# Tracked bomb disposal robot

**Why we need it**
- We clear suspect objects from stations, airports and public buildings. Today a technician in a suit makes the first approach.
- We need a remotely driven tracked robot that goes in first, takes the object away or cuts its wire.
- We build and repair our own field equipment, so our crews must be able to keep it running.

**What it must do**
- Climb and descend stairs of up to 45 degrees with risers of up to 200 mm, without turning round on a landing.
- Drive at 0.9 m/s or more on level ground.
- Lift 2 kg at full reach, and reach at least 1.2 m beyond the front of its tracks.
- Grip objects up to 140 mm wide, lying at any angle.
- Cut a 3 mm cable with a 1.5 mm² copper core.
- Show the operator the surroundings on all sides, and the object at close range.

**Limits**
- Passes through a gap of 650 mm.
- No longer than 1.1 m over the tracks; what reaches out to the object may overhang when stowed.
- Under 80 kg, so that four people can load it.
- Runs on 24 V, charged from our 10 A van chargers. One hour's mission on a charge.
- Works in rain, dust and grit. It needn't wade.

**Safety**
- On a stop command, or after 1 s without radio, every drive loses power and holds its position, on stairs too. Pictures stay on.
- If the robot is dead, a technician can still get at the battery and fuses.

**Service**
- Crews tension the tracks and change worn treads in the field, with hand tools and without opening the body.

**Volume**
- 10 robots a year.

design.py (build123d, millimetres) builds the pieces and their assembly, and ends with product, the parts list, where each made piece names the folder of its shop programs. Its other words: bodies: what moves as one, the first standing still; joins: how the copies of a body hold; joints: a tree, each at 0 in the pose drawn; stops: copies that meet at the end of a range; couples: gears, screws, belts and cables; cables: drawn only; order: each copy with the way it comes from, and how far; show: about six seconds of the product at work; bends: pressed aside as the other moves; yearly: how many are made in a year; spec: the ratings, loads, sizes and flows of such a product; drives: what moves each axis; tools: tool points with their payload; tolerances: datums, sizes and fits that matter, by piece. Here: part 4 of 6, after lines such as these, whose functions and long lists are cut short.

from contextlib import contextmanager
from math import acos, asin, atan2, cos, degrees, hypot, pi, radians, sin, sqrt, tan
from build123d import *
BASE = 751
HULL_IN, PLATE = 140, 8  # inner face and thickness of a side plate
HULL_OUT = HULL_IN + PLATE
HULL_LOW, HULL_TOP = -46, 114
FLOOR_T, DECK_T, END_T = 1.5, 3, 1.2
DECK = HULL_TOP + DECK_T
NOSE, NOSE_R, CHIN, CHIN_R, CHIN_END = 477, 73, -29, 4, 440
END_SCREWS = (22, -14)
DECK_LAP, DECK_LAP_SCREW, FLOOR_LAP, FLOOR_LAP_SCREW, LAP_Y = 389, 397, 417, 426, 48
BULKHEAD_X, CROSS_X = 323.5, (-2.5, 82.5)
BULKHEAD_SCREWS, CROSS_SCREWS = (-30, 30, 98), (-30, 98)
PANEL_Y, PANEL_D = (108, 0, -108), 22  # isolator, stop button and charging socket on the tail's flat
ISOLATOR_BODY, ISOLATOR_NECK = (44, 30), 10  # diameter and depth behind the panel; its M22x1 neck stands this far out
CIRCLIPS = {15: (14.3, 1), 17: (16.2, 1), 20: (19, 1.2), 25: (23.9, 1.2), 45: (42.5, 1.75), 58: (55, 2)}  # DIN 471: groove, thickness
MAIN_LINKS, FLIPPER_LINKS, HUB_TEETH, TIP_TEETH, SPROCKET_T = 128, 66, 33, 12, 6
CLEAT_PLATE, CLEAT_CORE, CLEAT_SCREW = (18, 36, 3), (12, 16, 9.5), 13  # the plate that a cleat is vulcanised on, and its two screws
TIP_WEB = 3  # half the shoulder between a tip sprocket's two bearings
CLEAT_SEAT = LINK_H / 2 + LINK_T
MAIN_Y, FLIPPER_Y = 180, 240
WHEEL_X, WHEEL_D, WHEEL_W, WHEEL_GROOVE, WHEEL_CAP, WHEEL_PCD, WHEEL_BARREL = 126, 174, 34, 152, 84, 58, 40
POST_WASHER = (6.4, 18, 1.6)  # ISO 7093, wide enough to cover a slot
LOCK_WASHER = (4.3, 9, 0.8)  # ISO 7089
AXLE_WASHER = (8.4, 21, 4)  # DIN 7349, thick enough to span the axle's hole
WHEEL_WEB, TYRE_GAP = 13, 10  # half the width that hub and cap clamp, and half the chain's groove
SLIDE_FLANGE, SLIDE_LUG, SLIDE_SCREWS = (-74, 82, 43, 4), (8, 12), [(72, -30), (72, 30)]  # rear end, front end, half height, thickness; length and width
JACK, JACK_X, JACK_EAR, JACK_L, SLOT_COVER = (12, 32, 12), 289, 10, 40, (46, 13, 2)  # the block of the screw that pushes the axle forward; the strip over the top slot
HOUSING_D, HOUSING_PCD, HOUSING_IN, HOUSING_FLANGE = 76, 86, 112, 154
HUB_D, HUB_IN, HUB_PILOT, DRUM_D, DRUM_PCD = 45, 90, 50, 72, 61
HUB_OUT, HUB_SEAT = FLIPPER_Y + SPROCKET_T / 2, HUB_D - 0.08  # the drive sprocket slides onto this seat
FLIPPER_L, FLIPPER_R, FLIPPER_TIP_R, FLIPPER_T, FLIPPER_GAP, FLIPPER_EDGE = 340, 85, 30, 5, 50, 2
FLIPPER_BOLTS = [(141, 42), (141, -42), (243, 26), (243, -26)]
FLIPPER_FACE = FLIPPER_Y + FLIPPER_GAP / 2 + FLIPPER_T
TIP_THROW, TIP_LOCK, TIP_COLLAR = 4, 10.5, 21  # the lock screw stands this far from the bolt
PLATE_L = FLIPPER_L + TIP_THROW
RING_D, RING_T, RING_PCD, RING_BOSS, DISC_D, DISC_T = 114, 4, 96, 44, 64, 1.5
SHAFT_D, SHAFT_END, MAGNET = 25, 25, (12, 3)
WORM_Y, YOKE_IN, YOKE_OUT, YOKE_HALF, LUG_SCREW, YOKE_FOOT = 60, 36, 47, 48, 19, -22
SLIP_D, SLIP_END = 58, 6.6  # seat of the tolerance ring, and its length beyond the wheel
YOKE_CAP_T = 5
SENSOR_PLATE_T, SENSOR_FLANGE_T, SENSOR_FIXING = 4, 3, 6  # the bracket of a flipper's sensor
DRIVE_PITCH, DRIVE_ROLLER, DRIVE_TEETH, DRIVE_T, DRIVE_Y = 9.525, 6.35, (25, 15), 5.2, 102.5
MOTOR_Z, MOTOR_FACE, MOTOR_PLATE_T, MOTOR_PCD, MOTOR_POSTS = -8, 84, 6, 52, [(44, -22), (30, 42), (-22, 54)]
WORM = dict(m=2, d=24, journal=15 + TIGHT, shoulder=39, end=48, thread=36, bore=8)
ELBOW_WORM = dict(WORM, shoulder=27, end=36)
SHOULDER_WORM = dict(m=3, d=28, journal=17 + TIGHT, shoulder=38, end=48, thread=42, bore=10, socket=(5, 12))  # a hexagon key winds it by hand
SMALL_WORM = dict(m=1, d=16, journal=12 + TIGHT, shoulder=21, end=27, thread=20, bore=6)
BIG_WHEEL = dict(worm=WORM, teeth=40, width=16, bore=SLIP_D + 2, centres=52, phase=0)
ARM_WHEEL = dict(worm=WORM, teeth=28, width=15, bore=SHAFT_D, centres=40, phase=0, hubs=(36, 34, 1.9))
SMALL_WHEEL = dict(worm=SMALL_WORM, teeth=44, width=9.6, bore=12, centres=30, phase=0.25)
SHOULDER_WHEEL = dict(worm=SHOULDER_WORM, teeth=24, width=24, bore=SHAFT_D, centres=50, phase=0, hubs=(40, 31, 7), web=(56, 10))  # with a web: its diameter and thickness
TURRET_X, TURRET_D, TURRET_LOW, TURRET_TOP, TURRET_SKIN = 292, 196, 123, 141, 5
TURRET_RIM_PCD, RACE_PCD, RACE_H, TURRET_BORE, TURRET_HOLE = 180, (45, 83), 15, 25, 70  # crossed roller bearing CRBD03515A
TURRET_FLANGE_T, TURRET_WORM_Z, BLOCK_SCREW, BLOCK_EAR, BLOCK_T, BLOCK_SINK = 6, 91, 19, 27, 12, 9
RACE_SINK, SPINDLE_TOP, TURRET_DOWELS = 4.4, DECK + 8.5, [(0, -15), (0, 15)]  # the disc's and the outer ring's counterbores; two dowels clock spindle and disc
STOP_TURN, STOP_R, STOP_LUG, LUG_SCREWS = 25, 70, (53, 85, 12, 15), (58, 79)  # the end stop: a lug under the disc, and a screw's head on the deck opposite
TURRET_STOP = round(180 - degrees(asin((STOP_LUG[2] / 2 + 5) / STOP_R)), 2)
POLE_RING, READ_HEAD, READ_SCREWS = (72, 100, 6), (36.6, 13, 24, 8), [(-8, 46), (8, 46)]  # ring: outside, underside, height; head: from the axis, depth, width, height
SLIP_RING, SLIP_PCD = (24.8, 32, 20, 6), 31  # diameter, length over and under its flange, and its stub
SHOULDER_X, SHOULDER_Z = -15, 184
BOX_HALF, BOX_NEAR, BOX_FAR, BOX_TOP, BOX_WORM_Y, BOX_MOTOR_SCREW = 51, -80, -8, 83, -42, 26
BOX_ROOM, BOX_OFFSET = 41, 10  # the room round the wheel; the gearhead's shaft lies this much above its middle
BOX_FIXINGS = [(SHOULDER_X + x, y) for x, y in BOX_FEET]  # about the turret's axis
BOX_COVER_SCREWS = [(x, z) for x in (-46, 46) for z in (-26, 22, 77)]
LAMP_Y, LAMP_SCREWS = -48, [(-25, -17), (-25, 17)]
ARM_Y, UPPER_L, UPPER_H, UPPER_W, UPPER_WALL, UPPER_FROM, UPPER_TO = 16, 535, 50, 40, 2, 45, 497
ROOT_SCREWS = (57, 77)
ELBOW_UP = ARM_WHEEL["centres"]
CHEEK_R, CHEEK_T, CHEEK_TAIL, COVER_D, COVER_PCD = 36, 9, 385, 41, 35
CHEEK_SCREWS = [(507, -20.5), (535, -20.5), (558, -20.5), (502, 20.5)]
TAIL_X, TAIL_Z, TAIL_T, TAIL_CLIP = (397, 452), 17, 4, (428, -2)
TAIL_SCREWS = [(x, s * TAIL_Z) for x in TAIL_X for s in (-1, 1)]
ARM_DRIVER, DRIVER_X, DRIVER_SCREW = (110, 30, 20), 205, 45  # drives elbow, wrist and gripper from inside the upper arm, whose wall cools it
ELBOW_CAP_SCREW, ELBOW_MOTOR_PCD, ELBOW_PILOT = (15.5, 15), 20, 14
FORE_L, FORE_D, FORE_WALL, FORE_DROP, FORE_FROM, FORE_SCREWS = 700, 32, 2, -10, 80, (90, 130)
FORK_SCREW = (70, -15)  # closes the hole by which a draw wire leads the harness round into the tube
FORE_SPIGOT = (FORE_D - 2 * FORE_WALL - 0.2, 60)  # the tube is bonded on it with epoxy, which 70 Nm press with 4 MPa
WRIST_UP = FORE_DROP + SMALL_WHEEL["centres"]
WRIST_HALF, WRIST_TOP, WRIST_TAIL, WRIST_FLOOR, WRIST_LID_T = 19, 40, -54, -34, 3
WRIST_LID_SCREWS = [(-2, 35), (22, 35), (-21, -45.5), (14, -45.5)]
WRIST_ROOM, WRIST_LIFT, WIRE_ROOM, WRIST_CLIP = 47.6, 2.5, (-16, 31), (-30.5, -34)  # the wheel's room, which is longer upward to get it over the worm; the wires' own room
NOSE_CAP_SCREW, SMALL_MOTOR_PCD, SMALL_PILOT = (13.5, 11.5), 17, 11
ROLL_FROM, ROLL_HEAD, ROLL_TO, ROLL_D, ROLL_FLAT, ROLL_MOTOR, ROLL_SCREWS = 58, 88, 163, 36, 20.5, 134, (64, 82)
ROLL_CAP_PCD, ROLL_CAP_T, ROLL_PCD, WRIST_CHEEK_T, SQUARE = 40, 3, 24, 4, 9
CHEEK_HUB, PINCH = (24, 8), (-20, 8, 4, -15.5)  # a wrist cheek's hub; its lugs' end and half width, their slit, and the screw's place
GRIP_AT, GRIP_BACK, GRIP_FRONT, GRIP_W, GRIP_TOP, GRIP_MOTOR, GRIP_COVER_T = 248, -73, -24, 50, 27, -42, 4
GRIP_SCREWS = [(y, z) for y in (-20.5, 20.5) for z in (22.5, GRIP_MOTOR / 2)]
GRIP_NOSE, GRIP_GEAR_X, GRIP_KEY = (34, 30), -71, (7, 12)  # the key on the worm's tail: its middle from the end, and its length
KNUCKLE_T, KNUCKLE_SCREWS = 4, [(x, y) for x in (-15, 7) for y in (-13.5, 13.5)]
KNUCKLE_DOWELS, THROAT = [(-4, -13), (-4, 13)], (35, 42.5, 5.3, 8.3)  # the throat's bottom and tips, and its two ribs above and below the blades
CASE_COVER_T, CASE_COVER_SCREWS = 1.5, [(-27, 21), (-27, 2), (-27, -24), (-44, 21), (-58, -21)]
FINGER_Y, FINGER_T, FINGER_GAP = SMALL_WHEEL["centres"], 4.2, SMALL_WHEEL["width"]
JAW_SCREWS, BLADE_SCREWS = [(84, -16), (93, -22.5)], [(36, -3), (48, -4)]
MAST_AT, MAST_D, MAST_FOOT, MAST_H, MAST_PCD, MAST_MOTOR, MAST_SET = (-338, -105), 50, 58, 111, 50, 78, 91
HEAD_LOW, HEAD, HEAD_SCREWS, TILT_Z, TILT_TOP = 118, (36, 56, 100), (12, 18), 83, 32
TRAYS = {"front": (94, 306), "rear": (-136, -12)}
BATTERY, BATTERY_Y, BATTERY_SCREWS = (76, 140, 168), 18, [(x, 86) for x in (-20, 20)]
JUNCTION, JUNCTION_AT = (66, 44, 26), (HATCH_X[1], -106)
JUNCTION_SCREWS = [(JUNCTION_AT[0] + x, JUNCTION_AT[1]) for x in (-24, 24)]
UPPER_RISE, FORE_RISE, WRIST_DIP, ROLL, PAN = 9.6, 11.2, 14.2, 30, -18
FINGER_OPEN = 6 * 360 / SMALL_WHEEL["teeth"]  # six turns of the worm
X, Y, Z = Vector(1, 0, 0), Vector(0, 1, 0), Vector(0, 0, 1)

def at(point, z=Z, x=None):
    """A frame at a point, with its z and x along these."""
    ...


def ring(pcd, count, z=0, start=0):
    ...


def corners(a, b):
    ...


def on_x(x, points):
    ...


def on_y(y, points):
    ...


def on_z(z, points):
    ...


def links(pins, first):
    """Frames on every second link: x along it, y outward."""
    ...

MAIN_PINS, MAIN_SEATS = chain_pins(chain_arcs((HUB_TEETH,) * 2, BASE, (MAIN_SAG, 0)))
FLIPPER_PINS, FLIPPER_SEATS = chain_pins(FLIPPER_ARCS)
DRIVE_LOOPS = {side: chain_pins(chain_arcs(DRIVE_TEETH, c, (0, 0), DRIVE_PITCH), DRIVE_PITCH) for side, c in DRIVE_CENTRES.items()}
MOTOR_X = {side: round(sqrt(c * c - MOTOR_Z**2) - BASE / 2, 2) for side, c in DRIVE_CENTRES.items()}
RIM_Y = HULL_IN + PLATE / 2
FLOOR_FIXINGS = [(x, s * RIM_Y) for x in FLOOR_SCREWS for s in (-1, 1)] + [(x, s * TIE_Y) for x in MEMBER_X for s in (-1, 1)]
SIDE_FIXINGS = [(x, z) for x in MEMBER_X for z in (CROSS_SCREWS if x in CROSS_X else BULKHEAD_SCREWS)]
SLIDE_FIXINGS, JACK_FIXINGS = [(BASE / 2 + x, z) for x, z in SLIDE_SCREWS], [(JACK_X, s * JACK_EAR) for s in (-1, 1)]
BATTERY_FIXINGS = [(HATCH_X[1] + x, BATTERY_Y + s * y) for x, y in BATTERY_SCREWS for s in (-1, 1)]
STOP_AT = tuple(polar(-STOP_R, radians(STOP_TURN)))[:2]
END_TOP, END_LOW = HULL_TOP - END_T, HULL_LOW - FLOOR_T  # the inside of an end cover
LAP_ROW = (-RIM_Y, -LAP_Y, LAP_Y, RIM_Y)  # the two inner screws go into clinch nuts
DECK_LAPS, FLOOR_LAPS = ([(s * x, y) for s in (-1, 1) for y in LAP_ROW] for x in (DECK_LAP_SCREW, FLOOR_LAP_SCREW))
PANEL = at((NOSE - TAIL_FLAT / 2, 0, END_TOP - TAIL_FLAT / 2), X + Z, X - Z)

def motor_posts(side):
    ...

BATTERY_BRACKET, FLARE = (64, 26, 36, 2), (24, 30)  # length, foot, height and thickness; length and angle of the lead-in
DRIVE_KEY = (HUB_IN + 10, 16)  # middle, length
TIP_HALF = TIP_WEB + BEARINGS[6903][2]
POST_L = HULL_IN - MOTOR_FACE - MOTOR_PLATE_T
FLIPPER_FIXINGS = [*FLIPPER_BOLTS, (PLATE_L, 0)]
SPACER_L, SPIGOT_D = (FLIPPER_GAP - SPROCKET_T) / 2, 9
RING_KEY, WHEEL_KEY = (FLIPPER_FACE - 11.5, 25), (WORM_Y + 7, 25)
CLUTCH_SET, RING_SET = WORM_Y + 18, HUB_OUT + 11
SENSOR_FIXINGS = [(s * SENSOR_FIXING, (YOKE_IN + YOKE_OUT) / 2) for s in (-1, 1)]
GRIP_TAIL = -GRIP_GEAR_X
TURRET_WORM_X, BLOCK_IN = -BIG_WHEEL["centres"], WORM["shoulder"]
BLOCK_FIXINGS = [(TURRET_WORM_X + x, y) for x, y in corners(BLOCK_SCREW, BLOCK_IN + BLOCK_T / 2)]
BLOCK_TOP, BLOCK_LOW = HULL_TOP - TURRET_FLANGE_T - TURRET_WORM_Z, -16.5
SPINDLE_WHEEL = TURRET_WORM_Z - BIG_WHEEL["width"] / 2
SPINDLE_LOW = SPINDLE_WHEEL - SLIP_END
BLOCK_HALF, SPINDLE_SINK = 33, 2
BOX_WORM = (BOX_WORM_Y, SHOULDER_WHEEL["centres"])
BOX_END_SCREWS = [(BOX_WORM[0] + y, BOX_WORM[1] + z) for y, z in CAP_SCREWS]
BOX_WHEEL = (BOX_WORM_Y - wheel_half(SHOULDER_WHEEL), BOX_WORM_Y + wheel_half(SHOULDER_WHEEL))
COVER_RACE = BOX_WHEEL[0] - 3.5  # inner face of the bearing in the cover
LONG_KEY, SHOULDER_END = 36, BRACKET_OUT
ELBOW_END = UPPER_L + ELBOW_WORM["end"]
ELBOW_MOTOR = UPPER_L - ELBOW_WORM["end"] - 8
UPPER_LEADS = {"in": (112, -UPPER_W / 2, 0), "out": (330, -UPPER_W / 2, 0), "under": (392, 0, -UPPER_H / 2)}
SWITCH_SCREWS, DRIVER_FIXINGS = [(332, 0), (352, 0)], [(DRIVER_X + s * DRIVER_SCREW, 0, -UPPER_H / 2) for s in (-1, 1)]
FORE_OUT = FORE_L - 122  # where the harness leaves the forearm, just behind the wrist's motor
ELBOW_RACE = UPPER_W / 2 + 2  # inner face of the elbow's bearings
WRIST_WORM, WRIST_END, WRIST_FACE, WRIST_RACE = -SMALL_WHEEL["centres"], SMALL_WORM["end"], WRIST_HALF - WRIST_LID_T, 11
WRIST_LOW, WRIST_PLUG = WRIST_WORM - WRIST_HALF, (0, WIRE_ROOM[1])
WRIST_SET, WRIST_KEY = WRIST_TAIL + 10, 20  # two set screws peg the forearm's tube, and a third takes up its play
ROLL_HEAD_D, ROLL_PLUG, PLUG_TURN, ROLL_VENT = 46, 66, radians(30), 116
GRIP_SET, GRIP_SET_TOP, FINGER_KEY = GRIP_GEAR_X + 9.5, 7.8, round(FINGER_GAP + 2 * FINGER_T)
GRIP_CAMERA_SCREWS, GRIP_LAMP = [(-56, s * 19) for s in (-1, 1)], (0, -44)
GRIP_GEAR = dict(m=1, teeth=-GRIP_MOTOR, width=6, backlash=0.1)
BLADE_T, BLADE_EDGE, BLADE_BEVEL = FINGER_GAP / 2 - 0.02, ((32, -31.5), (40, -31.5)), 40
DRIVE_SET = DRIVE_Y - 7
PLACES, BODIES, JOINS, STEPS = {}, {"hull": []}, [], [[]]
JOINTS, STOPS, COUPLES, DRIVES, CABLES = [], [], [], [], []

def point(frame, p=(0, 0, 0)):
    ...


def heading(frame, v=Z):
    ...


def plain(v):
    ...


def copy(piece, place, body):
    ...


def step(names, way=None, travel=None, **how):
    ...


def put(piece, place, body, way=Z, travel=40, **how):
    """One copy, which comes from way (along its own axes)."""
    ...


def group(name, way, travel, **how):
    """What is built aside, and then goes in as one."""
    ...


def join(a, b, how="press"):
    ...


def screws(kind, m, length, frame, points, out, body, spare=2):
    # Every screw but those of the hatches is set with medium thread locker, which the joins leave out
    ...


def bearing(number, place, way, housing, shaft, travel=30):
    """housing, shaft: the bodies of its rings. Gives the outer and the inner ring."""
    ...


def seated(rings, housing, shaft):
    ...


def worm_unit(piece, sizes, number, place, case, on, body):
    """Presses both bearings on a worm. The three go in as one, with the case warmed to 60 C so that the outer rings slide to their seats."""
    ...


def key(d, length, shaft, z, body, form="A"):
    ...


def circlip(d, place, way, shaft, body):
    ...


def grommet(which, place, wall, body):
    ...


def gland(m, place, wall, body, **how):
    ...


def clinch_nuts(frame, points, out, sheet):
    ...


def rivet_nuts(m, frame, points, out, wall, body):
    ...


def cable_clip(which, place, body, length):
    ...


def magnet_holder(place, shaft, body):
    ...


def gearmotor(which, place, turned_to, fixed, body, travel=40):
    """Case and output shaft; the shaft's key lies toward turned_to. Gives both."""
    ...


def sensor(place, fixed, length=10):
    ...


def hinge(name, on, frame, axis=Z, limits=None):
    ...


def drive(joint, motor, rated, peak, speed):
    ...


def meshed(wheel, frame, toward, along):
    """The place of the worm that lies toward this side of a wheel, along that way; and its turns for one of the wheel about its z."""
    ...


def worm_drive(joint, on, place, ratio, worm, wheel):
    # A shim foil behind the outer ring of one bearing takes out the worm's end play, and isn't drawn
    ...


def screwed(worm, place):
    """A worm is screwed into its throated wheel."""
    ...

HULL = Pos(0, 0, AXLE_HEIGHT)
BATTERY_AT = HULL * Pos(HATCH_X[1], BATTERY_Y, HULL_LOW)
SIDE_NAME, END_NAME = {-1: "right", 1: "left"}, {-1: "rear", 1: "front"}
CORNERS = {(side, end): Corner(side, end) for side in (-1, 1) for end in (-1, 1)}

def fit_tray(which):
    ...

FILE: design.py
def fit_flipper_drive(c):
    frame, inboard, worm_body = c.frame, X * (c.side * c.end), c.flipper + " worm"
    wheel_at = c.arm * Pos(0, 0, WORM_Y)
    worm_at, ratio = meshed(BIG_WHEEL, wheel_at, Z, X * c.end)
    lug = lambda x: [(inboard.X * x, BIG_WHEEL["centres"] + y, WORM_Y + z) for y, z in corners(LUG_SCREW, LUG_SCREW)]
    with group(c.name + " yoke", X * c.end, 30):
        yoke = put("Worm yoke", frame, "hull")
        c.inner_rings = bearing(6904, frame * Pos(0, 0, YOKE_IN), -Z, "hull", c.flipper)
        with group(c.name + " wheel", heading(frame), 50):
            c.clutch = put("Clutch hub", c.arm, c.flipper)
            slip = put("Tolerance ring", wheel_at * Pos(0, 0, -BIG_WHEEL["width"] / 2), c.flipper)
            wheel = put("Big wheel", wheel_at, c.flipper)
            circlip(SLIP_D, wheel_at * Pos(0, 0, BIG_WHEEL["width"] / 2 + 0.05), Z, c.clutch, c.flipper)
        c.yoke, worm = yoke, put("Worm", worm_at, worm_body, Z, 100, **screwed(WORM, worm_at))
        seated(bearing(7002, worm_at * Pos(0, 0, WORM["shoulder"]), Z, "hull", worm_body), yoke, worm)
        seated(bearing(7002, worm_at * Pos(0, 0, -WORM["end"]), -Z, "hull", worm_body), yoke, worm)
        put("Yoke cap", frame * at((-inboard.X * YOKE_HALF, BIG_WHEEL["centres"], WORM_Y), -inboard, Y), "hull")
        screws("Cap", 4, 10, frame, lug(-YOKE_HALF - YOKE_CAP_T), -inboard, "hull")
    join(slip, c.clutch)
    join(wheel, slip)
    screws("Cap", 5, 16, frame, [(inboard.X * (YOKE_HALF + PLATE), YOKE_FOOT, (YOKE_IN + YOKE_OUT) / 2)], inboard, "hull")
    motor = gearmotor("Flipper motor", frame * at((inboard.X * (YOKE_HALF + PLATE), BIG_WHEEL["centres"], WORM_Y), -inboard, Y), heading(worm_at, X), "hull", worm_body)
    screws("Cap", 4, 20, frame, lug(YOKE_HALF + PLATE + 5), inboard, "hull")
    hinge(c.flipper, "hull", c.frame * Pos(0, 0, FLIPPER_Y), limits=[-180, 180])
    worm_drive(c.flipper, "hull", worm_at, ratio, worm, wheel)
    drive(c.flipper, motor, 66, 110, 32)


def fit_housing(c):
    frame = c.frame
    with group(c.name + " housing", heading(frame), 60):
        c.housing = put("Hub housing", frame, "hull") if c.end < 0 else put("Sliding housing", at(frame.position, heading(frame), X), "hull")
        c.outer_rings = bearing(6909, frame * Pos(0, 0, HOUSING_FLANGE - 12), Z, "hull", c.hub)
        join(put("Shaft seal", frame * Pos(0, 0, HOUSING_FLANGE + 0.5), "hull"), c.housing)
    if c.end < 0:
        screws("Cap", 5, 14, frame, ring(HOUSING_PCD, 6, HOUSING_FLANGE), Z, "hull")


def clamp_bulkhead(side):
    """A socket reaches the two lower screws through the holes of the sprocket."""
    out, face = Y * side, lambda t, points: on_y(side * (HULL_OUT + t), points)
    *lower, top = [(BULKHEAD_X, z) for z in BULKHEAD_SCREWS]
    put("Slot cover", HULL * at(face(0, [top])[0], out, X), "hull", Z, 10)
    screws("Hexagon", 5, 20, HULL, face(SLIDE_FLANGE[3], lower) + face(SLOT_COVER[2], [top]), out, "hull", spare=0.5)


def fit_tensioner(side):
    """With its two screws and the bulkhead's three slackened on both sides, the two jack screws push the front axle forward. A spanner reaches them all behind the track."""
    out, face = Y * side, lambda t, points: on_y(side * (HULL_OUT + t), points)
    step([copy("Washer M6", HULL * at(p, out), "hull") for p in face(SLIDE_FLANGE[3], SLIDE_FIXINGS)], out, 10)
    screws("Hexagon", 6, 20, HULL, face(SLIDE_FLANGE[3] + POST_WASHER[2], SLIDE_FIXINGS), out, "hull")
    jack = HULL * at(face(0, [(JACK_X, 0)])[0], out, X)
    with group(SIDE_NAME[side] + " jack", out, 30):
        put("Jack block", jack, "hull")
        screws("Hexagon", 5, JACK_L, jack, [(BASE / 2 + SLIDE_FLANGE[0] - JACK_L - JACK_X, 0, JACK[2] / 2)], -X, "hull")
        put("Nut M5", jack * at((JACK[0] / 2, 0, JACK[2] / 2), X, Y), "hull", Z, 10)
    screws("Hexagon", 5, 20, HULL, face(JACK[2], JACK_FIXINGS), out, "hull")

def fit_hub(c):
    """On the loose side plate: a tube through the housing backs the outer bearing as the hub is pressed in. The inner one follows, under a drift that bears on both its rings."""
    frame = c.frame
    with group(c.name + " hub", heading(frame), 90):
        c.track_hub = put("Track hub", c.axle, c.hub)
        c.main_sprocket = put("Track sprocket", c.sprocket(MAIN_Y, c.main_turn), c.hub, -Z, 100)
        screws("Cap", 5, 16, c.axle, ring(DRUM_PCD, 8, MAIN_Y - SPROCKET_T / 2), -Z, c.hub)
    seated(c.outer_rings, c.housing, c.track_hub)
    seated(bearing(6909, frame * Pos(0, 0, HOUSING_IN), -Z, "hull", c.hub), c.housing, c.track_hub)
    circlip(HUB_D, c.axle * Pos(0, 0, HOUSING_IN - CIRCLIPS[HUB_D][1]), -Z, c.track_hub, c.hub)
    hinge(c.hub, "hull", HULL * Pos(c.end * BASE / 2, c.side * MAIN_Y, 0), Y)


def fit_track_drive(c):
    side, body = c.side, c.hub + " motor"
    key(HUB_D, DRIVE_KEY[1], c.axle, DRIVE_KEY[0], c.hub)
    c.driven = put("Hub drive sprocket", c.axle, c.hub, -Z)
    screws("Set", 5, 6, c.axle, [(0, HUB_SEAT / 2 + 6, DRIVE_SET)], Y, c.hub)
    posts = lambda y: on_y(side * y, motor_posts(side))
    axis = HULL * at((MOTOR_X[side], 0, MOTOR_Z), Y * side, X * -side)
    shaft = axis * Rot(0, 0, c.seen(c.drive_tilt + DRIVE_LOOPS[side][1][1]))
    with group(c.hub + " drive", Y * -side, 40):
        put("Motor plate", HULL * at((MOTOR_X[side], side * (MOTOR_FACE + MOTOR_PLATE_T / 2) + MOTOR_PLATE_T / 2, MOTOR_Z), -Y, X), "hull")
        motor = gearmotor("Track motor", axis * Pos(0, 0, MOTOR_FACE), heading(shaft, X), "hull", body)
        screws("Cap", 5, 16, axis, ring(MOTOR_PCD, 4, MOTOR_FACE + MOTOR_PLATE_T, 45), Z, "hull")
        c.driver = put("Motor sprocket", shaft, body)
        screws("Set", 5, 8, shaft, [(0, 15, DRIVE_SET)], Y, body)
        step([copy("Motor post", HULL * at(p, Y * side), "hull") for p in posts(HULL_IN - POST_L)], Y * side, 20)
        screws("Button", 6, 16, HULL, posts(MOTOR_FACE), Y * -side, "hull")
    # These three are slackened with an open spanner, from outside and behind the road wheel, to pull the chain taut.
    step([copy("Washer M6", HULL * at(p, Y * side), "hull") for p in posts(HULL_OUT)], Y * side, 10)
    screws("Hexagon", 6, 20, HULL, posts(HULL_OUT + POST_WASHER[2]), Y * side, "hull")
    hinge(body, "hull", HULL * Pos(MOTOR_X[side], side * DRIVE_Y, MOTOR_Z), Y)
    drive(c.hub, motor, 24, 60, 720)


def road_wheel(side, end):
    """Its body, and the frame of its axle."""
    return f"{END_NAME[end]} {SIDE_NAME[side]} road wheel", HULL * at((end * WHEEL_X, 0, 0), Y * side, Z)


def fit_wheel_hub(body, frame):
    """A tube through the hub backs the first bearing as the axle goes in; the second follows with the axle standing on its foot."""
    middle = frame * Pos(0, 0, MAIN_Y)
    with group(body + " hub", heading(frame), 30):
        hub = put("Wheel hub", middle, body)
        rings = [bearing(6902, middle * Pos(0, 0, -18), -Z, body, "hull")]
        axle = put("Wheel axle", frame, "hull", -Z, 50)
        rings.append(bearing(6902, middle * Pos(0, 0, 1), Z, body, "hull"))
        circlip(15, middle * Pos(0, 0, 8), Z, axle, "hull")
    for pair in rings:
        seated(pair, hub, axle)
    put("Washer M8", frame * Pos(0, 0, HULL_IN - AXLE_WASHER[2]), "hull", -Z)
    screws("Cap", 8, 18, frame, [(0, 0, HULL_IN - AXLE_WASHER[2])], -Z, "hull")
    hinge(body, "hull", middle)


def fit_wheel(body, frame):
    """It goes on after the side plate's screws, one of which it covers."""
    middle = frame * Pos(0, 0, MAIN_Y)
    for which, half in (("inner", middle * Rot(180, 0, 0)), ("outer", middle)):
        with group(f"{body}, {which} half", heading(frame), 40):
            disc = put("Wheel disc", half, body)
            join(put("Tyre half", half, body, -Z, 20), disc, "glue")
    put("Wheel cap", middle * Pos(0, 0, WHEEL_WEB), body)
    screws("Countersunk", 5, 35, middle, ring(WHEEL_PCD, 6, WHEEL_WEB + 4), Z, body)


def fit_track(piece, frame, pins, body):
    step([name := copy(piece, frame, body)], in_place="wound")
    for k, link in enumerate(links(pins, 0)):
        place = frame * link * Pos(0, CLEAT_SEAT, 0)
        with group(f"cleat {k + 1} of {name}", heading(place, Y), 25):
            plate = put("Cleat plate", place * at((0, 0, 0), Y, X), body)
            join(put("Cleat", place, body, Y, 25), plate, "overmould")
        screws("Cap", 3, 5, place, [(0, CLEAT_PLATE[2], s * CLEAT_SCREW) for s in (-1, 1)], Y, body)
    return name


def fit_flipper(c):
    arm, body, inside = c.arm, c.flipper, FLIPPER_Y - FLIPPER_GAP / 2
    with group(c.name + " inner plate", heading(arm), 50):
        plate = put("Inner plate", arm * Pos(0, 0, inside - FLIPPER_T), body)
        join(put("Plate bush", arm * Pos(0, 0, inside - FLIPPER_T), body), plate, "snap")
    sprocket = put("Track sprocket", c.sprocket(FLIPPER_Y, c.arm_turn + FLIPPER_SEATS[0]), c.hub)
    screws("Cap", 5, 16, c.axle, ring(DRUM_PCD, 8, HUB_OUT), Z, c.hub)
    step([copy("Flipper spacer", arm * Pos(x, y, inside), body) for x, y in FLIPPER_BOLTS], heading(arm), 40)
    put("Chain guide", arm * Pos(0, 0, inside + SPACER_L), body)
    step([copy("Flipper spacer", arm * at((x, y, inside + FLIPPER_GAP), -Z), body) for x, y in FLIPPER_BOLTS], heading(arm), 40)
    tip = arm * Pos(FLIPPER_L, 0, FLIPPER_Y)
    with group(c.tip, heading(arm), 60):
        tip_sprocket = put("Tip sprocket", tip * Rot(0, 0, FLIPPER_SEATS[1]), c.tip)
        rings = [bearing(6903, tip * Rot(180, 0, 0) * Pos(0, 0, TIP_WEB), Z, c.tip, body)]
        axle = put("Tip axle", tip, body, -Z, 50)
        rings.append(bearing(6903, tip * Pos(0, 0, TIP_WEB), Z, c.tip, body))
        circlip(17, tip * Pos(0, 0, TIP_HALF + 0.05), Z, axle, body)
    for pair in rings:
        seated(pair, tip_sprocket, axle)
    lock = arm * at((PLATE_L - TIP_LOCK, 0, inside - FLIPPER_T), -Z)
    put("Washer M4", lock, body, Z, 5)
    screws("Button", 4, 12, lock, [(0, 0, LOCK_WASHER[2])], Z, body)
    chain_copy = fit_track("Flipper chain", arm * Pos(0, 0, FLIPPER_Y), FLIPPER_PINS, body)
    put("Outer plate", arm * Pos(0, 0, FLIPPER_FACE - FLIPPER_T), body)
    screws("Button", 5, 60, arm, on_z(FLIPPER_FACE, FLIPPER_FIXINGS), Z, body)
    with group(c.name + " shaft", heading(arm), 250):
        shaft = put("Flipper shaft", arm, body)
        key(SHAFT_D, RING_KEY[1], arm, RING_KEY[0], body)
        ring_copy = put("Hub ring", arm, body)
        screws("Set", 6, 8, arm, [(0, SHAFT_D / 2 + 8, RING_SET)], Y, body)
        seated(bearing(6905, arm * Pos(0, 0, HUB_OUT - 9), -Z, c.hub, body, 220), c.track_hub, shaft)
        key(SHAFT_D, WHEEL_KEY[1], arm, WHEEL_KEY[0], body)
        join(put("Magnet", arm * Pos(0, 0, SHAFT_END), body, -Z), shaft, "glue")
    seated(c.inner_rings, c.yoke, shaft)
    screws("Countersunk", 5, 10, arm, ring(RING_PCD, 8, FLIPPER_FACE + RING_T), Z, body)
    join(put("Centre disc", arm * Pos(0, 0, FLIPPER_FACE + RING_T - DISC_T), body), ring_copy, "glue")
    screws("Set", 5, 8, arm, [(-SHAFT_D / 2 - 8, 0, CLUTCH_SET)], -X, body)
    circlip(20, arm * Pos(0, 0, YOKE_IN - CIRCLIPS[20][1]), -Z, shaft, body)
    yoke = at(c.frame.position, heading(c.frame), X * c.end)
    with group(c.name + " sensor", None, None, path=[plain(heading(yoke, -Z * 13)), plain(X * c.end * 110)]):
        put("Sensor bracket", yoke, "hull")
        sensor(yoke * at((0, 0, YOKE_IN - SENSOR_PLATE_T), -Z, Y), "hull", 6)
    screws("Countersunk", 3, 8, yoke, on_x(YOKE_HALF + SENSOR_FLANGE_T, SENSOR_FIXINGS), X, "hull")
    hinge(c.tip, body, HULL * Pos(point(tip) - HULL.position), Y)
    COUPLES.append({"follows": c.tip, "drive": c.hub, "between": [tip_sprocket, sprocket], "belt": chain_copy})


def fit_chassis():
    # Every seam of the hull is a screwed lap, and takes a film of non-setting sealant, which isn't drawn
    floor = put("Floor", HULL * Pos(0, 0, HULL_LOW - FLOOR_T), "hull")
    clinch_nuts(HULL, [(x, y, HULL_LOW) for x, y in FLOOR_LAPS if abs(y) == LAP_Y], Z, floor)
    join(put("Battery mat", BATTERY_AT, "hull"), floor, "glue")
    put("Junction box", HULL * Pos(*JUNCTION_AT, HULL_LOW), "hull")
    screws("Button", 4, 8, HULL, on_z(HULL_LOW - FLOOR_T, JUNCTION_SCREWS), -Z, "hull")
    for which in TRAYS:
        fit_tray(which)
    for a in (0, 180):
        put("Battery bracket", BATTERY_AT * Rot(0, 0, a) * Pos(0, BATTERY[1] / 2 + 0.5, 0), "hull")
    screws("Button", 4, 8, HULL, on_z(HULL_LOW - FLOOR_T, BATTERY_FIXINGS), -Z, "hull")
    for x, y in BATTERY_FIXINGS:
        step([copy("Nut M4", HULL * Pos(x, y, HULL_LOW + BATTERY_BRACKET[3]), "hull")], path=[[0, 0, 10], [0, 8 if y > BATTERY_Y else -8, 0], [0, 0, 60]])
    step([copy("Cross member", HULL * at((x, 0, 0), X, Y), "hull") for x in CROSS_X], Z, 80)
    for end in (-1, 1):
        with group(END_NAME[end] + " bulkhead", Z, 170):
            put(END_NAME[end].capitalize() + " bulkhead", HULL * at((end * BULKHEAD_X, 0, 0), X, Y), "hull")
            for side in (-1, 1):
                fit_flipper_drive(CORNERS[side, end])
    for side in (-1, 1):
        with group(SIDE_NAME[side] + " side", Y * side, 240):
            put("Side plate " + SIDE_NAME[side], HULL * at((0, side * HULL_IN, 0), Y * side, X * -side), "hull")
            fit_housing(CORNERS[side, -1])
            fit_hub(CORNERS[side, -1])
            fit_track_drive(CORNERS[side, -1])
            fit_housing(CORNERS[side, 1])
            fit_tensioner(side)
            fit_hub(CORNERS[side, 1])
            for end in (-1, 1):
                fit_wheel_hub(*road_wheel(side, end))
        screws("Countersunk", 5, 16, HULL, on_y(side * HULL_OUT, SIDE_FIXINGS), Y * side, "hull")
        clamp_bulkhead(side)
        for end in (-1, 1):
            fit_wheel(*road_wheel(side, end))
    screws("Button", 4, 10, HULL, on_z(HULL_LOW - FLOOR_T, FLOOR_FIXINGS), -Z, "hull")
    for side in (-1, 1):
        rear, front = CORNERS[side, -1], CORNERS[side, 1]
        short = copy(f"Drive chain {SIDE_NAME[side]}", HULL * at((-BASE / 2, side * DRIVE_Y, 0), -Y, X) * Rot(0, 0, rear.drive_tilt), "hull")
        step([short], in_place="wound")  # closed by a connecting link, and runs
        main = fit_track("Main chain", HULL * at((-BASE / 2, side * MAIN_Y, 0), -Y, X), MAIN_PINS, "hull")
        COUPLES.append({"follows": rear.hub + " motor", "drive": rear.hub, "between": [rear.driver, rear.driven], "belt": short})
        COUPLES.append({"follows": front.hub, "drive": rear.hub, "between": [front.main_sprocket, rear.main_sprocket], "belt": main})
    for c in CORNERS.values():
        fit_flipper(c)
    for end in (-1, 1):
        frame = HULL * Rot(0, 0, 90 - 90 * end)
        with group(END_NAME[end] + " cover", X * end, 100):
            cover = put("Nose cover" if end > 0 else "Tail cover", frame, "hull")
            clinch_nuts(frame, [(DECK_LAP_SCREW, s * LAP_Y, END_TOP) for s in (-1, 1)], -Z, cover)
            for unit, y in zip(PANEL_UNITS if end < 0 else (), PANEL_Y):
                outside, inside = frame * PANEL * Pos(0, y, END_T), frame * PANEL * at((0, y, 0), -Z)
                way, nut_at = (-Z, outside) if unit == "Isolator" else (Z, inside)
                put(unit, outside, "hull", way, 50)
                put("Panel nut", nut_at, "hull", Z, 50)
        screws("Button", 4, 10, frame, [(FLOOR_LAP_SCREW, y, END_LOW - END_T) for y in LAP_ROW], -Z, "hull")
        screws("Button", 4, 8, frame, [(NOSE + END_T, s * RIM_Y, z) for s in (-1, 1) for z in END_SCREWS], X, "hull")


PANEL_UNITS = {"Isolator": [(PANEL_D, ISOLATOR_NECK), (12, 24)], "Stop button": [(18, 12), (36, 22)], "Charging socket": [(26, 14)]}
TURRET = HULL * Pos(TURRET_X, 0, 0)
SHOULDER = TURRET * Pos(SHOULDER_X, 0, SHOULDER_Z)
UPPER = SHOULDER * Pos(0, ARM_Y, 0) * Rot(0, 0, 180) * Rot(0, -UPPER_RISE, 0)
SHOULDER_AXIS = at(SHOULDER.position, Y, heading(UPPER, X))
FORE = UPPER * Pos(UPPER_L, 0, ELBOW_UP) * Rot(0, 0, 180) * Rot(0, -UPPER_RISE - FORE_RISE, 0)
WRIST = FORE * Pos(FORE_L, 0, WRIST_UP)
ELBOW_CLIP_AT = UPPER * at(on_y(-UPPER_W / 2 - TAIL_T, [TAIL_CLIP])[0], -Y, X)
WRIST_CLIP_AT = WRIST * at(on_y(WRIST_HALF, [WRIST_CLIP])[0], Y, Z)
TOOL = WRIST * Rot(0, WRIST_DIP, 0)
ROLL_SOCKET = TOOL * Rot(-degrees(PLUG_TURN), 0, 0) * at((ROLL_PLUG, 0, -ROLL_HEAD_D / 2), -Z, X)
GRIP = TOOL * Rot(ROLL, 0, 0) * Pos(GRIP_AT, 0, 0)
PINION = GRIP * at((GRIP_GEAR_X, 0, GRIP_MOTOR), X, -Z) * Rot(0, 0, 180 / GRIP_GEAR["teeth"])
MAST = HULL * Pos(*MAST_AT, DECK)
PANNED = MAST * Rot(0, 0, PAN)
TILTED = PANNED * Pos(0, 0, HEAD_LOW + TILT_Z)


def fit_finger(name, frame, flip):
    side = FINGER_GAP / 2
    with group(name, heading(frame * Rot(0, 0, -FINGER_OPEN), Y), 60):
        put("Finger pin", frame, name)
        key(12, FINGER_KEY, frame, 0, name, "B")
        wheel = put("Small wheel", frame * Rot(flip, 0, 0), name)
        with group(name + " blade", heading(frame), 30):
            put("Finger plate", frame * Pos(0, 0, side), name)
            put("Cutter blade", frame * Pos(0, 0, side - BLADE_T), name, -Z)
            screws("Button", 3, 8, frame, on_z(side - BLADE_T, BLADE_SCREWS), -Z, name)
        jaw = put("Finger jaw", frame * Pos(0, 0, -side), name, -Z)
        put("Finger plate", frame * Pos(0, 0, -side - FINGER_T), name, -Z)
        for s in (-1, 1):
            screws("Button", 3, 8, frame, on_z(s * (side + FINGER_T), JAW_SCREWS), Z * s, name)
        join(put("Jaw facing", frame * Pos(0, 0, -side - FINGER_T), name, (-X - Y).normalized(), 15), jaw, "glue")
        put("Finger shim", frame * Pos(0, 0, FINGER_KEY / 2), name, Z, 15)
        put("Disc spring", frame * at((0, 0, -FINGER_KEY / 2), -Z), name, Z, 15)
    hinge(name, "wrist roll", frame, limits=[round(-FINGER_OPEN, 2), 0])
    return wheel


def fit_gripper(motor, pinion):
    body, end = "wrist roll", SMALL_WORM["end"]
    fingers = [GRIP * Rot(a, 0, 0) * Pos(0, FINGER_Y, 0) * Rot(0, 0, FINGER_OPEN) for a in (0, 180)]
    worm_at, ratio = meshed(SMALL_WHEEL, fingers[0], heading(GRIP, -Y), heading(GRIP, X))
    case = put("Gripper body", GRIP, body)
    with group("finger worm", heading(worm_at), 110):
        worm = worm_unit("Grip worm", SMALL_WORM, 71901, worm_at, case, body, "finger worm")
        key(6, GRIP_KEY[1], worm_at * Rot(0, 0, 180), GRIP_KEY[0] - GRIP_TAIL, "finger worm")
    put("Throat cap", GRIP * at((end, 0, 0), X, Y), body)
    screws("Button", 3, 8, GRIP, on_x(end + 3, corners(*NOSE_CAP_SCREW)), X, body)
    gear = put("Grip gear", GRIP * at((GRIP_GEAR_X, 0, 0), X, Z), "finger worm", -Z)
    screws("Set", 3, 4, GRIP, [(GRIP_SET, 0, GRIP_SET_TOP)], Z, "finger worm")
    wheels = [fit_finger(name, frame, flip) for name, frame, flip in zip(("finger", "second finger"), fingers, (0, 180))]
    for a in (0, 180):
        top = GRIP * Rot(a, 0, 0)
        for x, y in KNUCKLE_DOWELS:
            join(put("Dowel 4x10", top * Pos(x, y, GRIP_NOSE[1] / 2 + KNUCKLE_T - 10), body, Z, 12), case)
        with group(f"knuckle {a}", heading(top), 30):
            plate = put("Knuckle plate", top * Pos(0, 0, GRIP_NOSE[1] / 2), body)
            for s in (-1, 1):
                join(put("Finger bush", top * Pos(0, s * FINGER_Y, 0), body, -Z), plate)
        screws("Cap", 3, 10, top, on_z(GRIP_NOSE[1] / 2 + KNUCKLE_T, KNUCKLE_SCREWS), Z, body)
    put("Gear case cover", GRIP * at((0, -GRIP_W / 2, 0), -Y, X), body)
    screws("Button", 2.5, 6, GRIP, on_y(-GRIP_W / 2 - CASE_COVER_T, CASE_COVER_SCREWS), -Y, body)
    camera_at = GRIP * Pos(GRIP_CAMERA_SCREWS[0][0], 0, GRIP_TOP)
    step([copy("Gripper camera", camera_at, body), copy("Gripper lens", camera_at * at((13, 0, 18), X), body)], heading(GRIP), 40)
    screws("Button", 3, 8, GRIP, on_z(GRIP_TOP + 2.5, GRIP_CAMERA_SCREWS), Z, body)
    put("Gripper lamp", GRIP * at((GRIP_FRONT, *GRIP_LAMP), X), body)
    worm_drive("finger", body, worm_at, ratio, worm, wheels[0])
    hinge("finger motor", body, PINION)
    COUPLES.append({"follows": "second finger", "drive": "finger worm", "ratio": 1 / ratio, "between": [wheels[1], worm]})
    COUPLES.append({"follows": "finger motor", "drive": "finger worm", "ratio": -1, "between": [pinion, gear]})
    drive("finger", motor, 15, 30, 7)


def fit_gripper_cover():
    """On the roll spindle, with the fingers' motor. Gives that and its gear."""
    body, back = "wrist roll", GRIP_BACK - GRIP_COVER_T
    with group("gripper cover", heading(GRIP, X), 40):
        put("Gripper cover", GRIP * at((back, 0, 0), X, Y), body)
        motor = gearmotor("Grip motor", GRIP * at((back, 0, GRIP_MOTOR), X, Y), heading(PINION, X), body, "finger motor")
        screws("Countersunk", 2.5, 8, GRIP * Pos(0, 0, GRIP_MOTOR), on_x(GRIP_BACK, ring(SMALL_MOTOR_PCD, 4, 0, 45)), X, body)
        pinion = put("Grip gear", PINION, "finger motor")
        screws("Set", 3, 4, PINION, [(GRIP_SET_TOP, 0, GRIP_SET - GRIP_GEAR_X)], X, "finger motor")
    screws("Countersunk", 3, 8, GRIP, on_x(GRIP_BACK, ring(ROLL_PCD, 4, 0, 45)), X, body)
    return motor, pinion


def fit_wrist():
    on, body = "elbow", "wrist pitch"
    axis = TOOL * at((0, 0, 0), Y, X)
    worm_at, ratio = meshed(SMALL_WHEEL, axis, heading(WRIST, -Z), heading(WRIST, X))
    case = put("Wrist block", WRIST, on)
    motor = gearmotor("Wrist motor", WRIST * at((WRIST_FLOOR, 0, WRIST_WORM), X, Y), heading(worm_at, X), on, body + " worm", 60)
    screws("Cap", 2.5, 8, WRIST * Pos(0, 0, WRIST_WORM), on_x(WRIST_FLOOR + 4, ring(SMALL_MOTOR_PCD, 4, 0, 45)), X, on)
    with group("wrist worm", heading(worm_at), 70):
        worm = worm_unit("Wrist worm", SMALL_WORM, 71901, worm_at, case, on, body + " worm")
    put("Worm cap", WRIST * at((WRIST_END, 0, WRIST_WORM), X, Y), on)
    screws("Button", 3, 6, WRIST * Pos(0, 0, WRIST_WORM), on_x(WRIST_END + 3, corners(*NOSE_CAP_SCREW)), X, on)
    far = bearing(6901, axis * Pos(0, 0, WRIST_RACE), -Z, on, body, 50)
    step([wheel := copy("Wrist wheel", axis, body)], path=[plain(heading(WRIST, Z * WRIST_LIFT)), plain(heading(axis, -Z * 40))])
    with group("wrist shaft", heading(axis, -Z), 50):
        shaft = put("Wrist shaft", axis, body)
        key(12, WRIST_KEY, axis, 0, body)
    with group("wrist lid", heading(axis, -Z), 30):
        lid = put("Wrist lid", WRIST, on)
        seated(bearing(6901, axis * Pos(0, 0, -WRIST_RACE - 6), Z, on, body), lid, shaft)
    seated(far, case, shaft)
    screws("Countersunk", 3, 8, WRIST, on_y(-WRIST_HALF, WRIST_LID_SCREWS), -Y, on)
    grommet("wrist", WRIST * at(on_y(WRIST_HALF, [WIRE_ROOM])[0], Y), case, on)
    cable_clip("wrist", WRIST_CLIP_AT, on, 6)
    put("Wrist plug", WRIST * at((-WRIST_END, *WRIST_PLUG), -X), on)
    for s in (-1, 1):
        cheek_at = TOOL * at((0, s * ROLL_FLAT, 0), Y * s, X)
        join(put("Wrist cheek", cheek_at, body), shaft, "clamp")
        screws("Cap", 4, 16, cheek_at, [(PINCH[3], PINCH[1], CHEEK_HUB[1] / 2)], Y, body)
    link = TOOL * at((0, 0, 0), X, Z)
    with group("roll housing", heading(link), 60):
        housing = put("Roll housing", link, body)
        roll_motor = gearmotor("Roll motor", link * Pos(0, 0, ROLL_MOTOR), heading(GRIP, Z), body, "wrist roll", 110)
        screws("Cap", 2.5, 8, link, ring(SMALL_MOTOR_PCD, 4, ROLL_MOTOR + 4, 45), Z, body)
        spindle_at = GRIP * at((-GRIP_AT, 0, 0), X, Z)
        with group("roll spindle", heading(link), 40):
            spindle = put("Roll spindle", spindle_at, "wrist roll")
            put("Roll cap", link * Pos(0, 0, ROLL_TO), body, -Z)
            rings = [bearing(6902, link * Pos(0, 0, ROLL_TO - k), -Z, body, "wrist roll") for k in (7, 14)]
            circlip(15, spindle_at * Pos(0, 0, ROLL_TO - 15), -Z, spindle, "wrist roll")
        screws("Countersunk", 3, 8, link, ring(ROLL_CAP_PCD, 4, ROLL_TO + ROLL_CAP_T, 45), Z, body)
        grip_drive = fit_gripper_cover()
        with group("gripper", heading(link), 60):
            fit_gripper(*grip_drive)
        screws("Cap", 3, 10, GRIP, on_x(GRIP_BACK - GRIP_COVER_T, GRIP_SCREWS), -X, "wrist roll")
        put("Roll plug", ROLL_SOCKET, body)
        put("Vent", link * at((ROLL_D / 2, 0, ROLL_VENT), X), body, Z, 10)
    for pair in rings:
        seated(pair, housing, spindle)
    for s in (-1, 1):
        screws("Button", 5, 10, TOOL, [(x, s * (ROLL_FLAT + WRIST_CHEEK_T), 0) for x in ROLL_SCREWS], Y * s, body)
    hinge(body, on, axis, limits=[-90 - WRIST_DIP, 90 - WRIST_DIP])
    worm_drive(body, on, worm_at, ratio, worm, wheel)
    drive(body, motor, 12, 18, 30)
    hinge("wrist roll", body, link * Pos(0, 0, ROLL_TO), limits=[-180 - ROLL, 180 - ROLL])
    drive("wrist roll", roll_motor, 4, 6, 45)


def fit_arm():
    on, body, half = "shoulder", "elbow", UPPER_W / 2
    upper = put("Upper arm tube", UPPER, on)
    for s in (-1, 1):
        rivet_nuts(4, UPPER, on_y(s * half, TAIL_SCREWS), Y * s, upper, on)
    rivet_nuts(3, UPPER, on_z(UPPER_H / 2, SWITCH_SCREWS), Z, upper, on)
    grommet("arm", UPPER * at(UPPER_LEADS["out"], -Y), upper, on)
    # The leads are drawn through the tube and plugged into the driver before it slides in.
    put("Arm driver", UPPER * Pos(DRIVER_X, 0, UPPER_WALL - UPPER_H / 2), on, -X, DRIVER_X + ARM_DRIVER[0] / 2)
    screws("Countersunk", 3, 8, UPPER, DRIVER_FIXINGS, -Z, on)
    gland(16, UPPER * at(UPPER_LEADS["in"], -Y, X), UPPER_WALL, on, path=[plain(heading(UPPER, Y * 10)), plain(heading(UPPER, -X * 90))])
    grommet("sensor", UPPER * at(UPPER_LEADS["under"], -Z), upper, on)
    put("Arm root", UPPER, on, -X, 60)
    for s in (-1, 1):
        screws("Button", 5, 10, UPPER, [(x, 0, s * UPPER_H / 2) for x in ROOT_SCREWS], Z * s, on)
    switch_at = UPPER * Pos(sum(x for x, _ in SWITCH_SCREWS) / 2, 0, UPPER_H / 2)
    step([copy("Limit switch", switch_at, on), copy("Switch lever", switch_at, on)], heading(UPPER), 20)
    screws("Button", 3, 16, UPPER, on_z(UPPER_H / 2 + 9, SWITCH_SCREWS), Z, on)
    axis = FORE * at((0, 0, 0), Y, X)
    worm_at, ratio = meshed(ARM_WHEEL, axis, heading(UPPER, -Z), heading(UPPER, X))
    with group("elbow block", heading(UPPER, X), 160):
        case = put("Elbow block", UPPER, on)
        motor = gearmotor("Elbow motor", UPPER * at((ELBOW_MOTOR, 0, 0), X, Y), heading(worm_at, X), on, body + " worm", 60)
        screws("Cap", 3, 10, UPPER, on_x(ELBOW_MOTOR + 4.5, ring(ELBOW_MOTOR_PCD, 4, 0, 45)), X, on)
        with group("elbow worm", heading(worm_at), 90):
            worm = worm_unit("Elbow worm", ELBOW_WORM, 7002, worm_at, case, on, body + " worm")
        put("Elbow cap", UPPER * at((ELBOW_END, 0, 0), X, Y), on)
        screws("Button", 3, 8, UPPER, on_x(ELBOW_END + 3, corners(*ELBOW_CAP_SCREW)), X, on)
    with group("forearm", heading(UPPER), 80):
        fork = put("Elbow fork", FORE, body)
        screws("Button", 4, 8, FORE, on_y(0.3 - half, [FORK_SCREW]), -Y, body)
        with group("elbow wheel", heading(axis, -X), 80):
            wheel = put("Arm wheel", axis, body)
            hood = [put("Hood half", UPPER * at((UPPER_L, 0, ELBOW_UP), Y * s, X * -s), on, Z, 20) for s in (-1, 1)]
        with group("elbow shaft", heading(axis), 70):
            shaft = put("Elbow shaft", axis, body)
            key(SHAFT_D, LONG_KEY, axis, 0, body)
        tube = put("Forearm tube", FORE * Pos(0, 0, FORE_DROP), body, X, FORE_SPIGOT[1] + 10)
        join(tube, fork, "glue")
        grommet("forearm", FORE * Pos(FORE_OUT, 0, FORE_DROP + FORE_D / 2), tube, body)
        for s in (-1, 1):
            screws("Button", 4, 8, FORE, [(x, 0, FORE_DROP + s * FORE_D / 2) for x in FORE_SCREWS], Z * s, body)
        with group("wrist", heading(FORE, X), 90):
            fit_wrist()
        for out, length in ((Y, 5), (-Y, 5), (-Z, 3)):
            screws("Set", 3, length, WRIST, [Vector(WRIST_SET, 0, WRIST_WORM) + out * WRIST_HALF], out, body)
    join(*hood, "glue")
    join(hood[0], case, "glue")  # with sealant, all round its skirt
    faces = {s: UPPER * at((UPPER_L, s * (half + CHEEK_T), ELBOW_UP), Y * s, X) for s in (-1, 1)}
    for s, piece in ((1, "Near cheek"), (-1, "Far cheek")):  # the shaft's other end is still bare, and stands on the anvil
        with group(piece.lower(), heading(faces[s]), 30):
            cheek = put(piece, UPPER, on)
            seated(bearing(6902, faces[s] * Pos(0, 0, -7), Z, on, body), cheek, shaft)
        screws("Countersunk", 4, 16, UPPER, on_y(s * (half + CHEEK_T), CHEEK_SCREWS), Y * s, on)
        screws("Countersunk", 4, 12, UPPER, on_y(s * (half + TAIL_T), TAIL_SCREWS), Y * s, on)
    put("Elbow cover", faces[1], on)
    screws("Cap", 3, 10, faces[1], ring(COVER_PCD, 6, 3), Z, on)
    magnet_holder(axis * Pos(0, 0, ELBOW_RACE + 7), shaft, body)
    sensor(faces[-1], on)
    cable_clip("elbow", ELBOW_CLIP_AT, on, 5)
    between = UPPER_RISE + FORE_RISE
    hinge(body, on, axis, limits=[round(between - 180, 1), round(between - 10, 1)])
    worm_drive(body, on, worm_at, ratio, worm, wheel)
    drive(body, motor, 52, 70, 15)


def fit_disc():
    on, lug = "turret", TURRET * Rot(0, 0, STOP_TURN)
    with group("turret disc", Z, 40):
        grommet("turret", TURRET * Pos(0, 0, TURRET_TOP - 1), put("Turret disc", TURRET, on), on)
        put("Stop lug", lug * Pos(0, 0, TURRET_TOP - TURRET_SKIN - STOP_LUG[3]), on, -Z)
        screws("Cap", 5, 16, lug, [(x, 0, TURRET_TOP) for x in LUG_SCREWS], Z, on)
    # These go 7.4 deep into the bearing's steel ring from above, and the spindle's 6.4 deep from below.
    screws("Cap", 4, 12, TURRET, ring(RACE_PCD[0], 8, TURRET_TOP - RACE_SINK), Z, on)

def fit_shoulder():
    on, body, axis = "turret", "shoulder", SHOULDER_AXIS
    wheel_at = axis * Pos(0, 0, BOX_WORM_Y)
    worm_at, ratio = meshed(SHOULDER_WHEEL, wheel_at, Z, X)
    with group("shoulder box", Z, 40):
        case = put("Shoulder box", SHOULDER, on)
        rings = bearing(6005, axis * Pos(0, 0, BOX_WHEEL[1]), -Z, on, body, 80)
        shaft = put("Shoulder shaft", axis, body, Z, 80)
        key(SHAFT_D, LONG_KEY, axis, BOX_WORM_Y, body)
        wheel = put("Shoulder wheel", wheel_at, body, -Z, 70)
        circlip(SHAFT_D, axis * Pos(0, 0, BOX_WHEEL[0] - CIRCLIPS[SHAFT_D][1]), -Z, shaft, body)
        with group("shoulder cover", -Y, 30):
            cover = put("Shoulder cover", SHOULDER * at((0, BOX_NEAR, 0), -Y, X), on)
            seated(bearing(6004, axis * Pos(0, 0, COVER_RACE - 12), Z, on, body), cover, shaft)
        screws("Button", 3, 8, SHOULDER, on_y(BOX_NEAR - 3, BOX_COVER_SCREWS), -Y, on)
        worm = put("Shoulder worm", worm_at, body + " worm", Z, 110, **screwed(SHOULDER_WORM, worm_at))
        seated(bearing(7003, worm_at * Pos(0, 0, SHOULDER_WORM["shoulder"]), Z, on, body + " worm"), case, worm)
        seated(bearing(7003, worm_at * Pos(0, 0, -SHOULDER_WORM["end"]), -Z, on, body + " worm"), case, worm)
        cap = SHOULDER * at((BOX_HALF, *BOX_WORM), X, Y)
        put("Shoulder cap", cap, on)
        put("Screw plug", cap * Pos(0, 0, 8), on, Z, 10)
        put("Breather", cap * Pos(0, -BOX_OFFSET, 8), on, Z, 10)
        screws("Countersunk", 4, 12, SHOULDER, on_x(BOX_HALF + 5, BOX_END_SCREWS), X, on)
        motor = gearmotor("Shoulder motor", SHOULDER * at((-BOX_HALF, *BOX_WORM), X, Y), heading(worm_at, X), on, body + " worm")
        screws("Cap", 4, 60, SHOULDER, on_x(-BOX_HALF - 50, BOX_END_SCREWS), -X, on)
        put("Spot lamp", SHOULDER * Pos(0, LAMP_Y, BOX_TOP), on)
        screws("Button", 4, 8, SHOULDER * Pos(0, LAMP_Y, 0), on_z(BOX_TOP + 3, LAMP_SCREWS), Z, on)
        key(SHAFT_D, LONG_KEY, axis, ARM_Y, body)
        magnet_holder(axis * Pos(0, 0, SHOULDER_END), shaft, body)
    seated(rings, case, shaft)
    screws("Cap", 6, 14, TURRET, on_z(TURRET_TOP - TURRET_SKIN, BOX_FIXINGS), -Z, on)
    for p in on_z(HULL_TOP, BOX_FIXINGS):
        join(put("Blanking grommet", TURRET * at(p, -Z), "hull", Z, 15), "Deck-1", "snap")
    hinge(body, on, axis * Pos(0, 0, ARM_Y), limits=[-UPPER_RISE, 180 - UPPER_RISE])
    worm_drive(body, on, worm_at, ratio, worm, wheel)
    drive(body, motor, 105, 130, 10)


def fit_turret():
    body = "turret"
    put("Turret flange", TURRET * Pos(0, 0, HULL_TOP - TURRET_FLANGE_T), "hull", -Z)
    screws("Cap", 4, 8, TURRET, ring(TURRET_RIM_PCD, 16, DECK), Z, "hull")
    put("Washer M6", TURRET * Pos(*STOP_AT, DECK), "hull")
    screws("Cap", 6, 10, TURRET, on_z(DECK + POST_WASHER[2], [STOP_AT]), Z, "hull")
    stop = BODIES["hull"][-1]
    put("Read head", TURRET * Pos(0, 0, HULL_TOP - TURRET_FLANGE_T), "hull", -Z)
    screws("Button", 3, 12, TURRET, on_z(HULL_TOP - TURRET_FLANGE_T - READ_HEAD[3], READ_SCREWS), -Z, "hull")
    step([copy(f"Turret bearing {which} ring", TURRET * Pos(0, 0, DECK), on) for which, on in (("outer", "hull"), ("inner", body))], Z, 30)
    screws("Cap", 4, 18, TURRET, ring(RACE_PCD[1], 8, DECK + RACE_H - RACE_SINK), Z, "hull")
    fit_disc()
    fit_shoulder()
    wheel_at = TURRET * Pos(0, 0, TURRET_WORM_Z)
    with group("turret wheel", -Z, 60):
        spindle = put("Turret spindle", TURRET, body)
        slip = put("Tolerance ring", TURRET * Pos(0, 0, SPINDLE_WHEEL), body, -Z)
        wheel = put("Big wheel", wheel_at, body, -Z)
        circlip(SLIP_D, TURRET * Pos(0, 0, SPINDLE_WHEEL - 2.05), -Z, spindle, body)
        join(put("Pole ring", TURRET * Pos(0, 0, POLE_RING[1]), body), spindle, "glue")
        join(put("Cable seal, turret", TURRET * Pos(0, 0, DECK - 4.5), body, Z, 20), spindle)
        for x, y in TURRET_DOWELS:
            join(put("Dowel 3x12", TURRET * Pos(x, y, SPINDLE_TOP - 5.5), body, Z, 12), spindle)
    join(slip, spindle)
    join(wheel, slip)
    screws("Cap", 4, 45, TURRET, ring(RACE_PCD[0], 8, SPINDLE_LOW + SPINDLE_SINK), -Z, body)
    step([copy(part, TURRET * Pos(0, 0, SPINDLE_LOW), on) for part, on in (("Slip ring", body), ("Slip ring stub", "hull"))], -Z, 40)
    screws("Button", 3, 8, TURRET, ring(SLIP_PCD, 4, SPINDLE_LOW - 2.5, 22.5), -Z, body)
    worm_at, ratio = meshed(BIG_WHEEL, wheel_at, -X, -Y)
    with group("turret worm", -X, 60):
        worm = put("Worm", worm_at, body + " worm")
        for s in (-1, 1):
            frame = TURRET * at((TURRET_WORM_X, s * BLOCK_IN, TURRET_WORM_Z), Y * s, X * -s)
            with group(f"worm block {SIDE_NAME[s]}", Y * s, 30):
                case = put("Worm block", frame, "hull")
                seated(bearing(71902, frame, -Z, "hull", body + " worm"), case, worm)
        motor = gearmotor("Turret motor", TURRET * at((TURRET_WORM_X, BLOCK_IN + BLOCK_T, TURRET_WORM_Z), -Y, X), heading(worm_at, X), "hull", body + " worm")
        screws("Cap", 4, 14, frame, [(s * BLOCK_EAR, 0, BLOCK_T + 4) for s in (-1, 1)], Z, "hull")
    screws("Cap", 5, 30, TURRET, on_z(TURRET_WORM_Z + BLOCK_LOW + BLOCK_SINK, BLOCK_FIXINGS), -Z, "hull")
    hinge(body, "hull", TURRET * Pos(0, 0, DECK), limits=[-TURRET_STOP, TURRET_STOP])
    STOPS.extend({"joint": body, "at": s * TURRET_STOP, "between": ["Stop lug-1", stop]} for s in (-1, 1))
    worm_drive(body, "hull", worm_at, ratio, worm, wheel)
    drive(body, motor, 20, 40, 20)
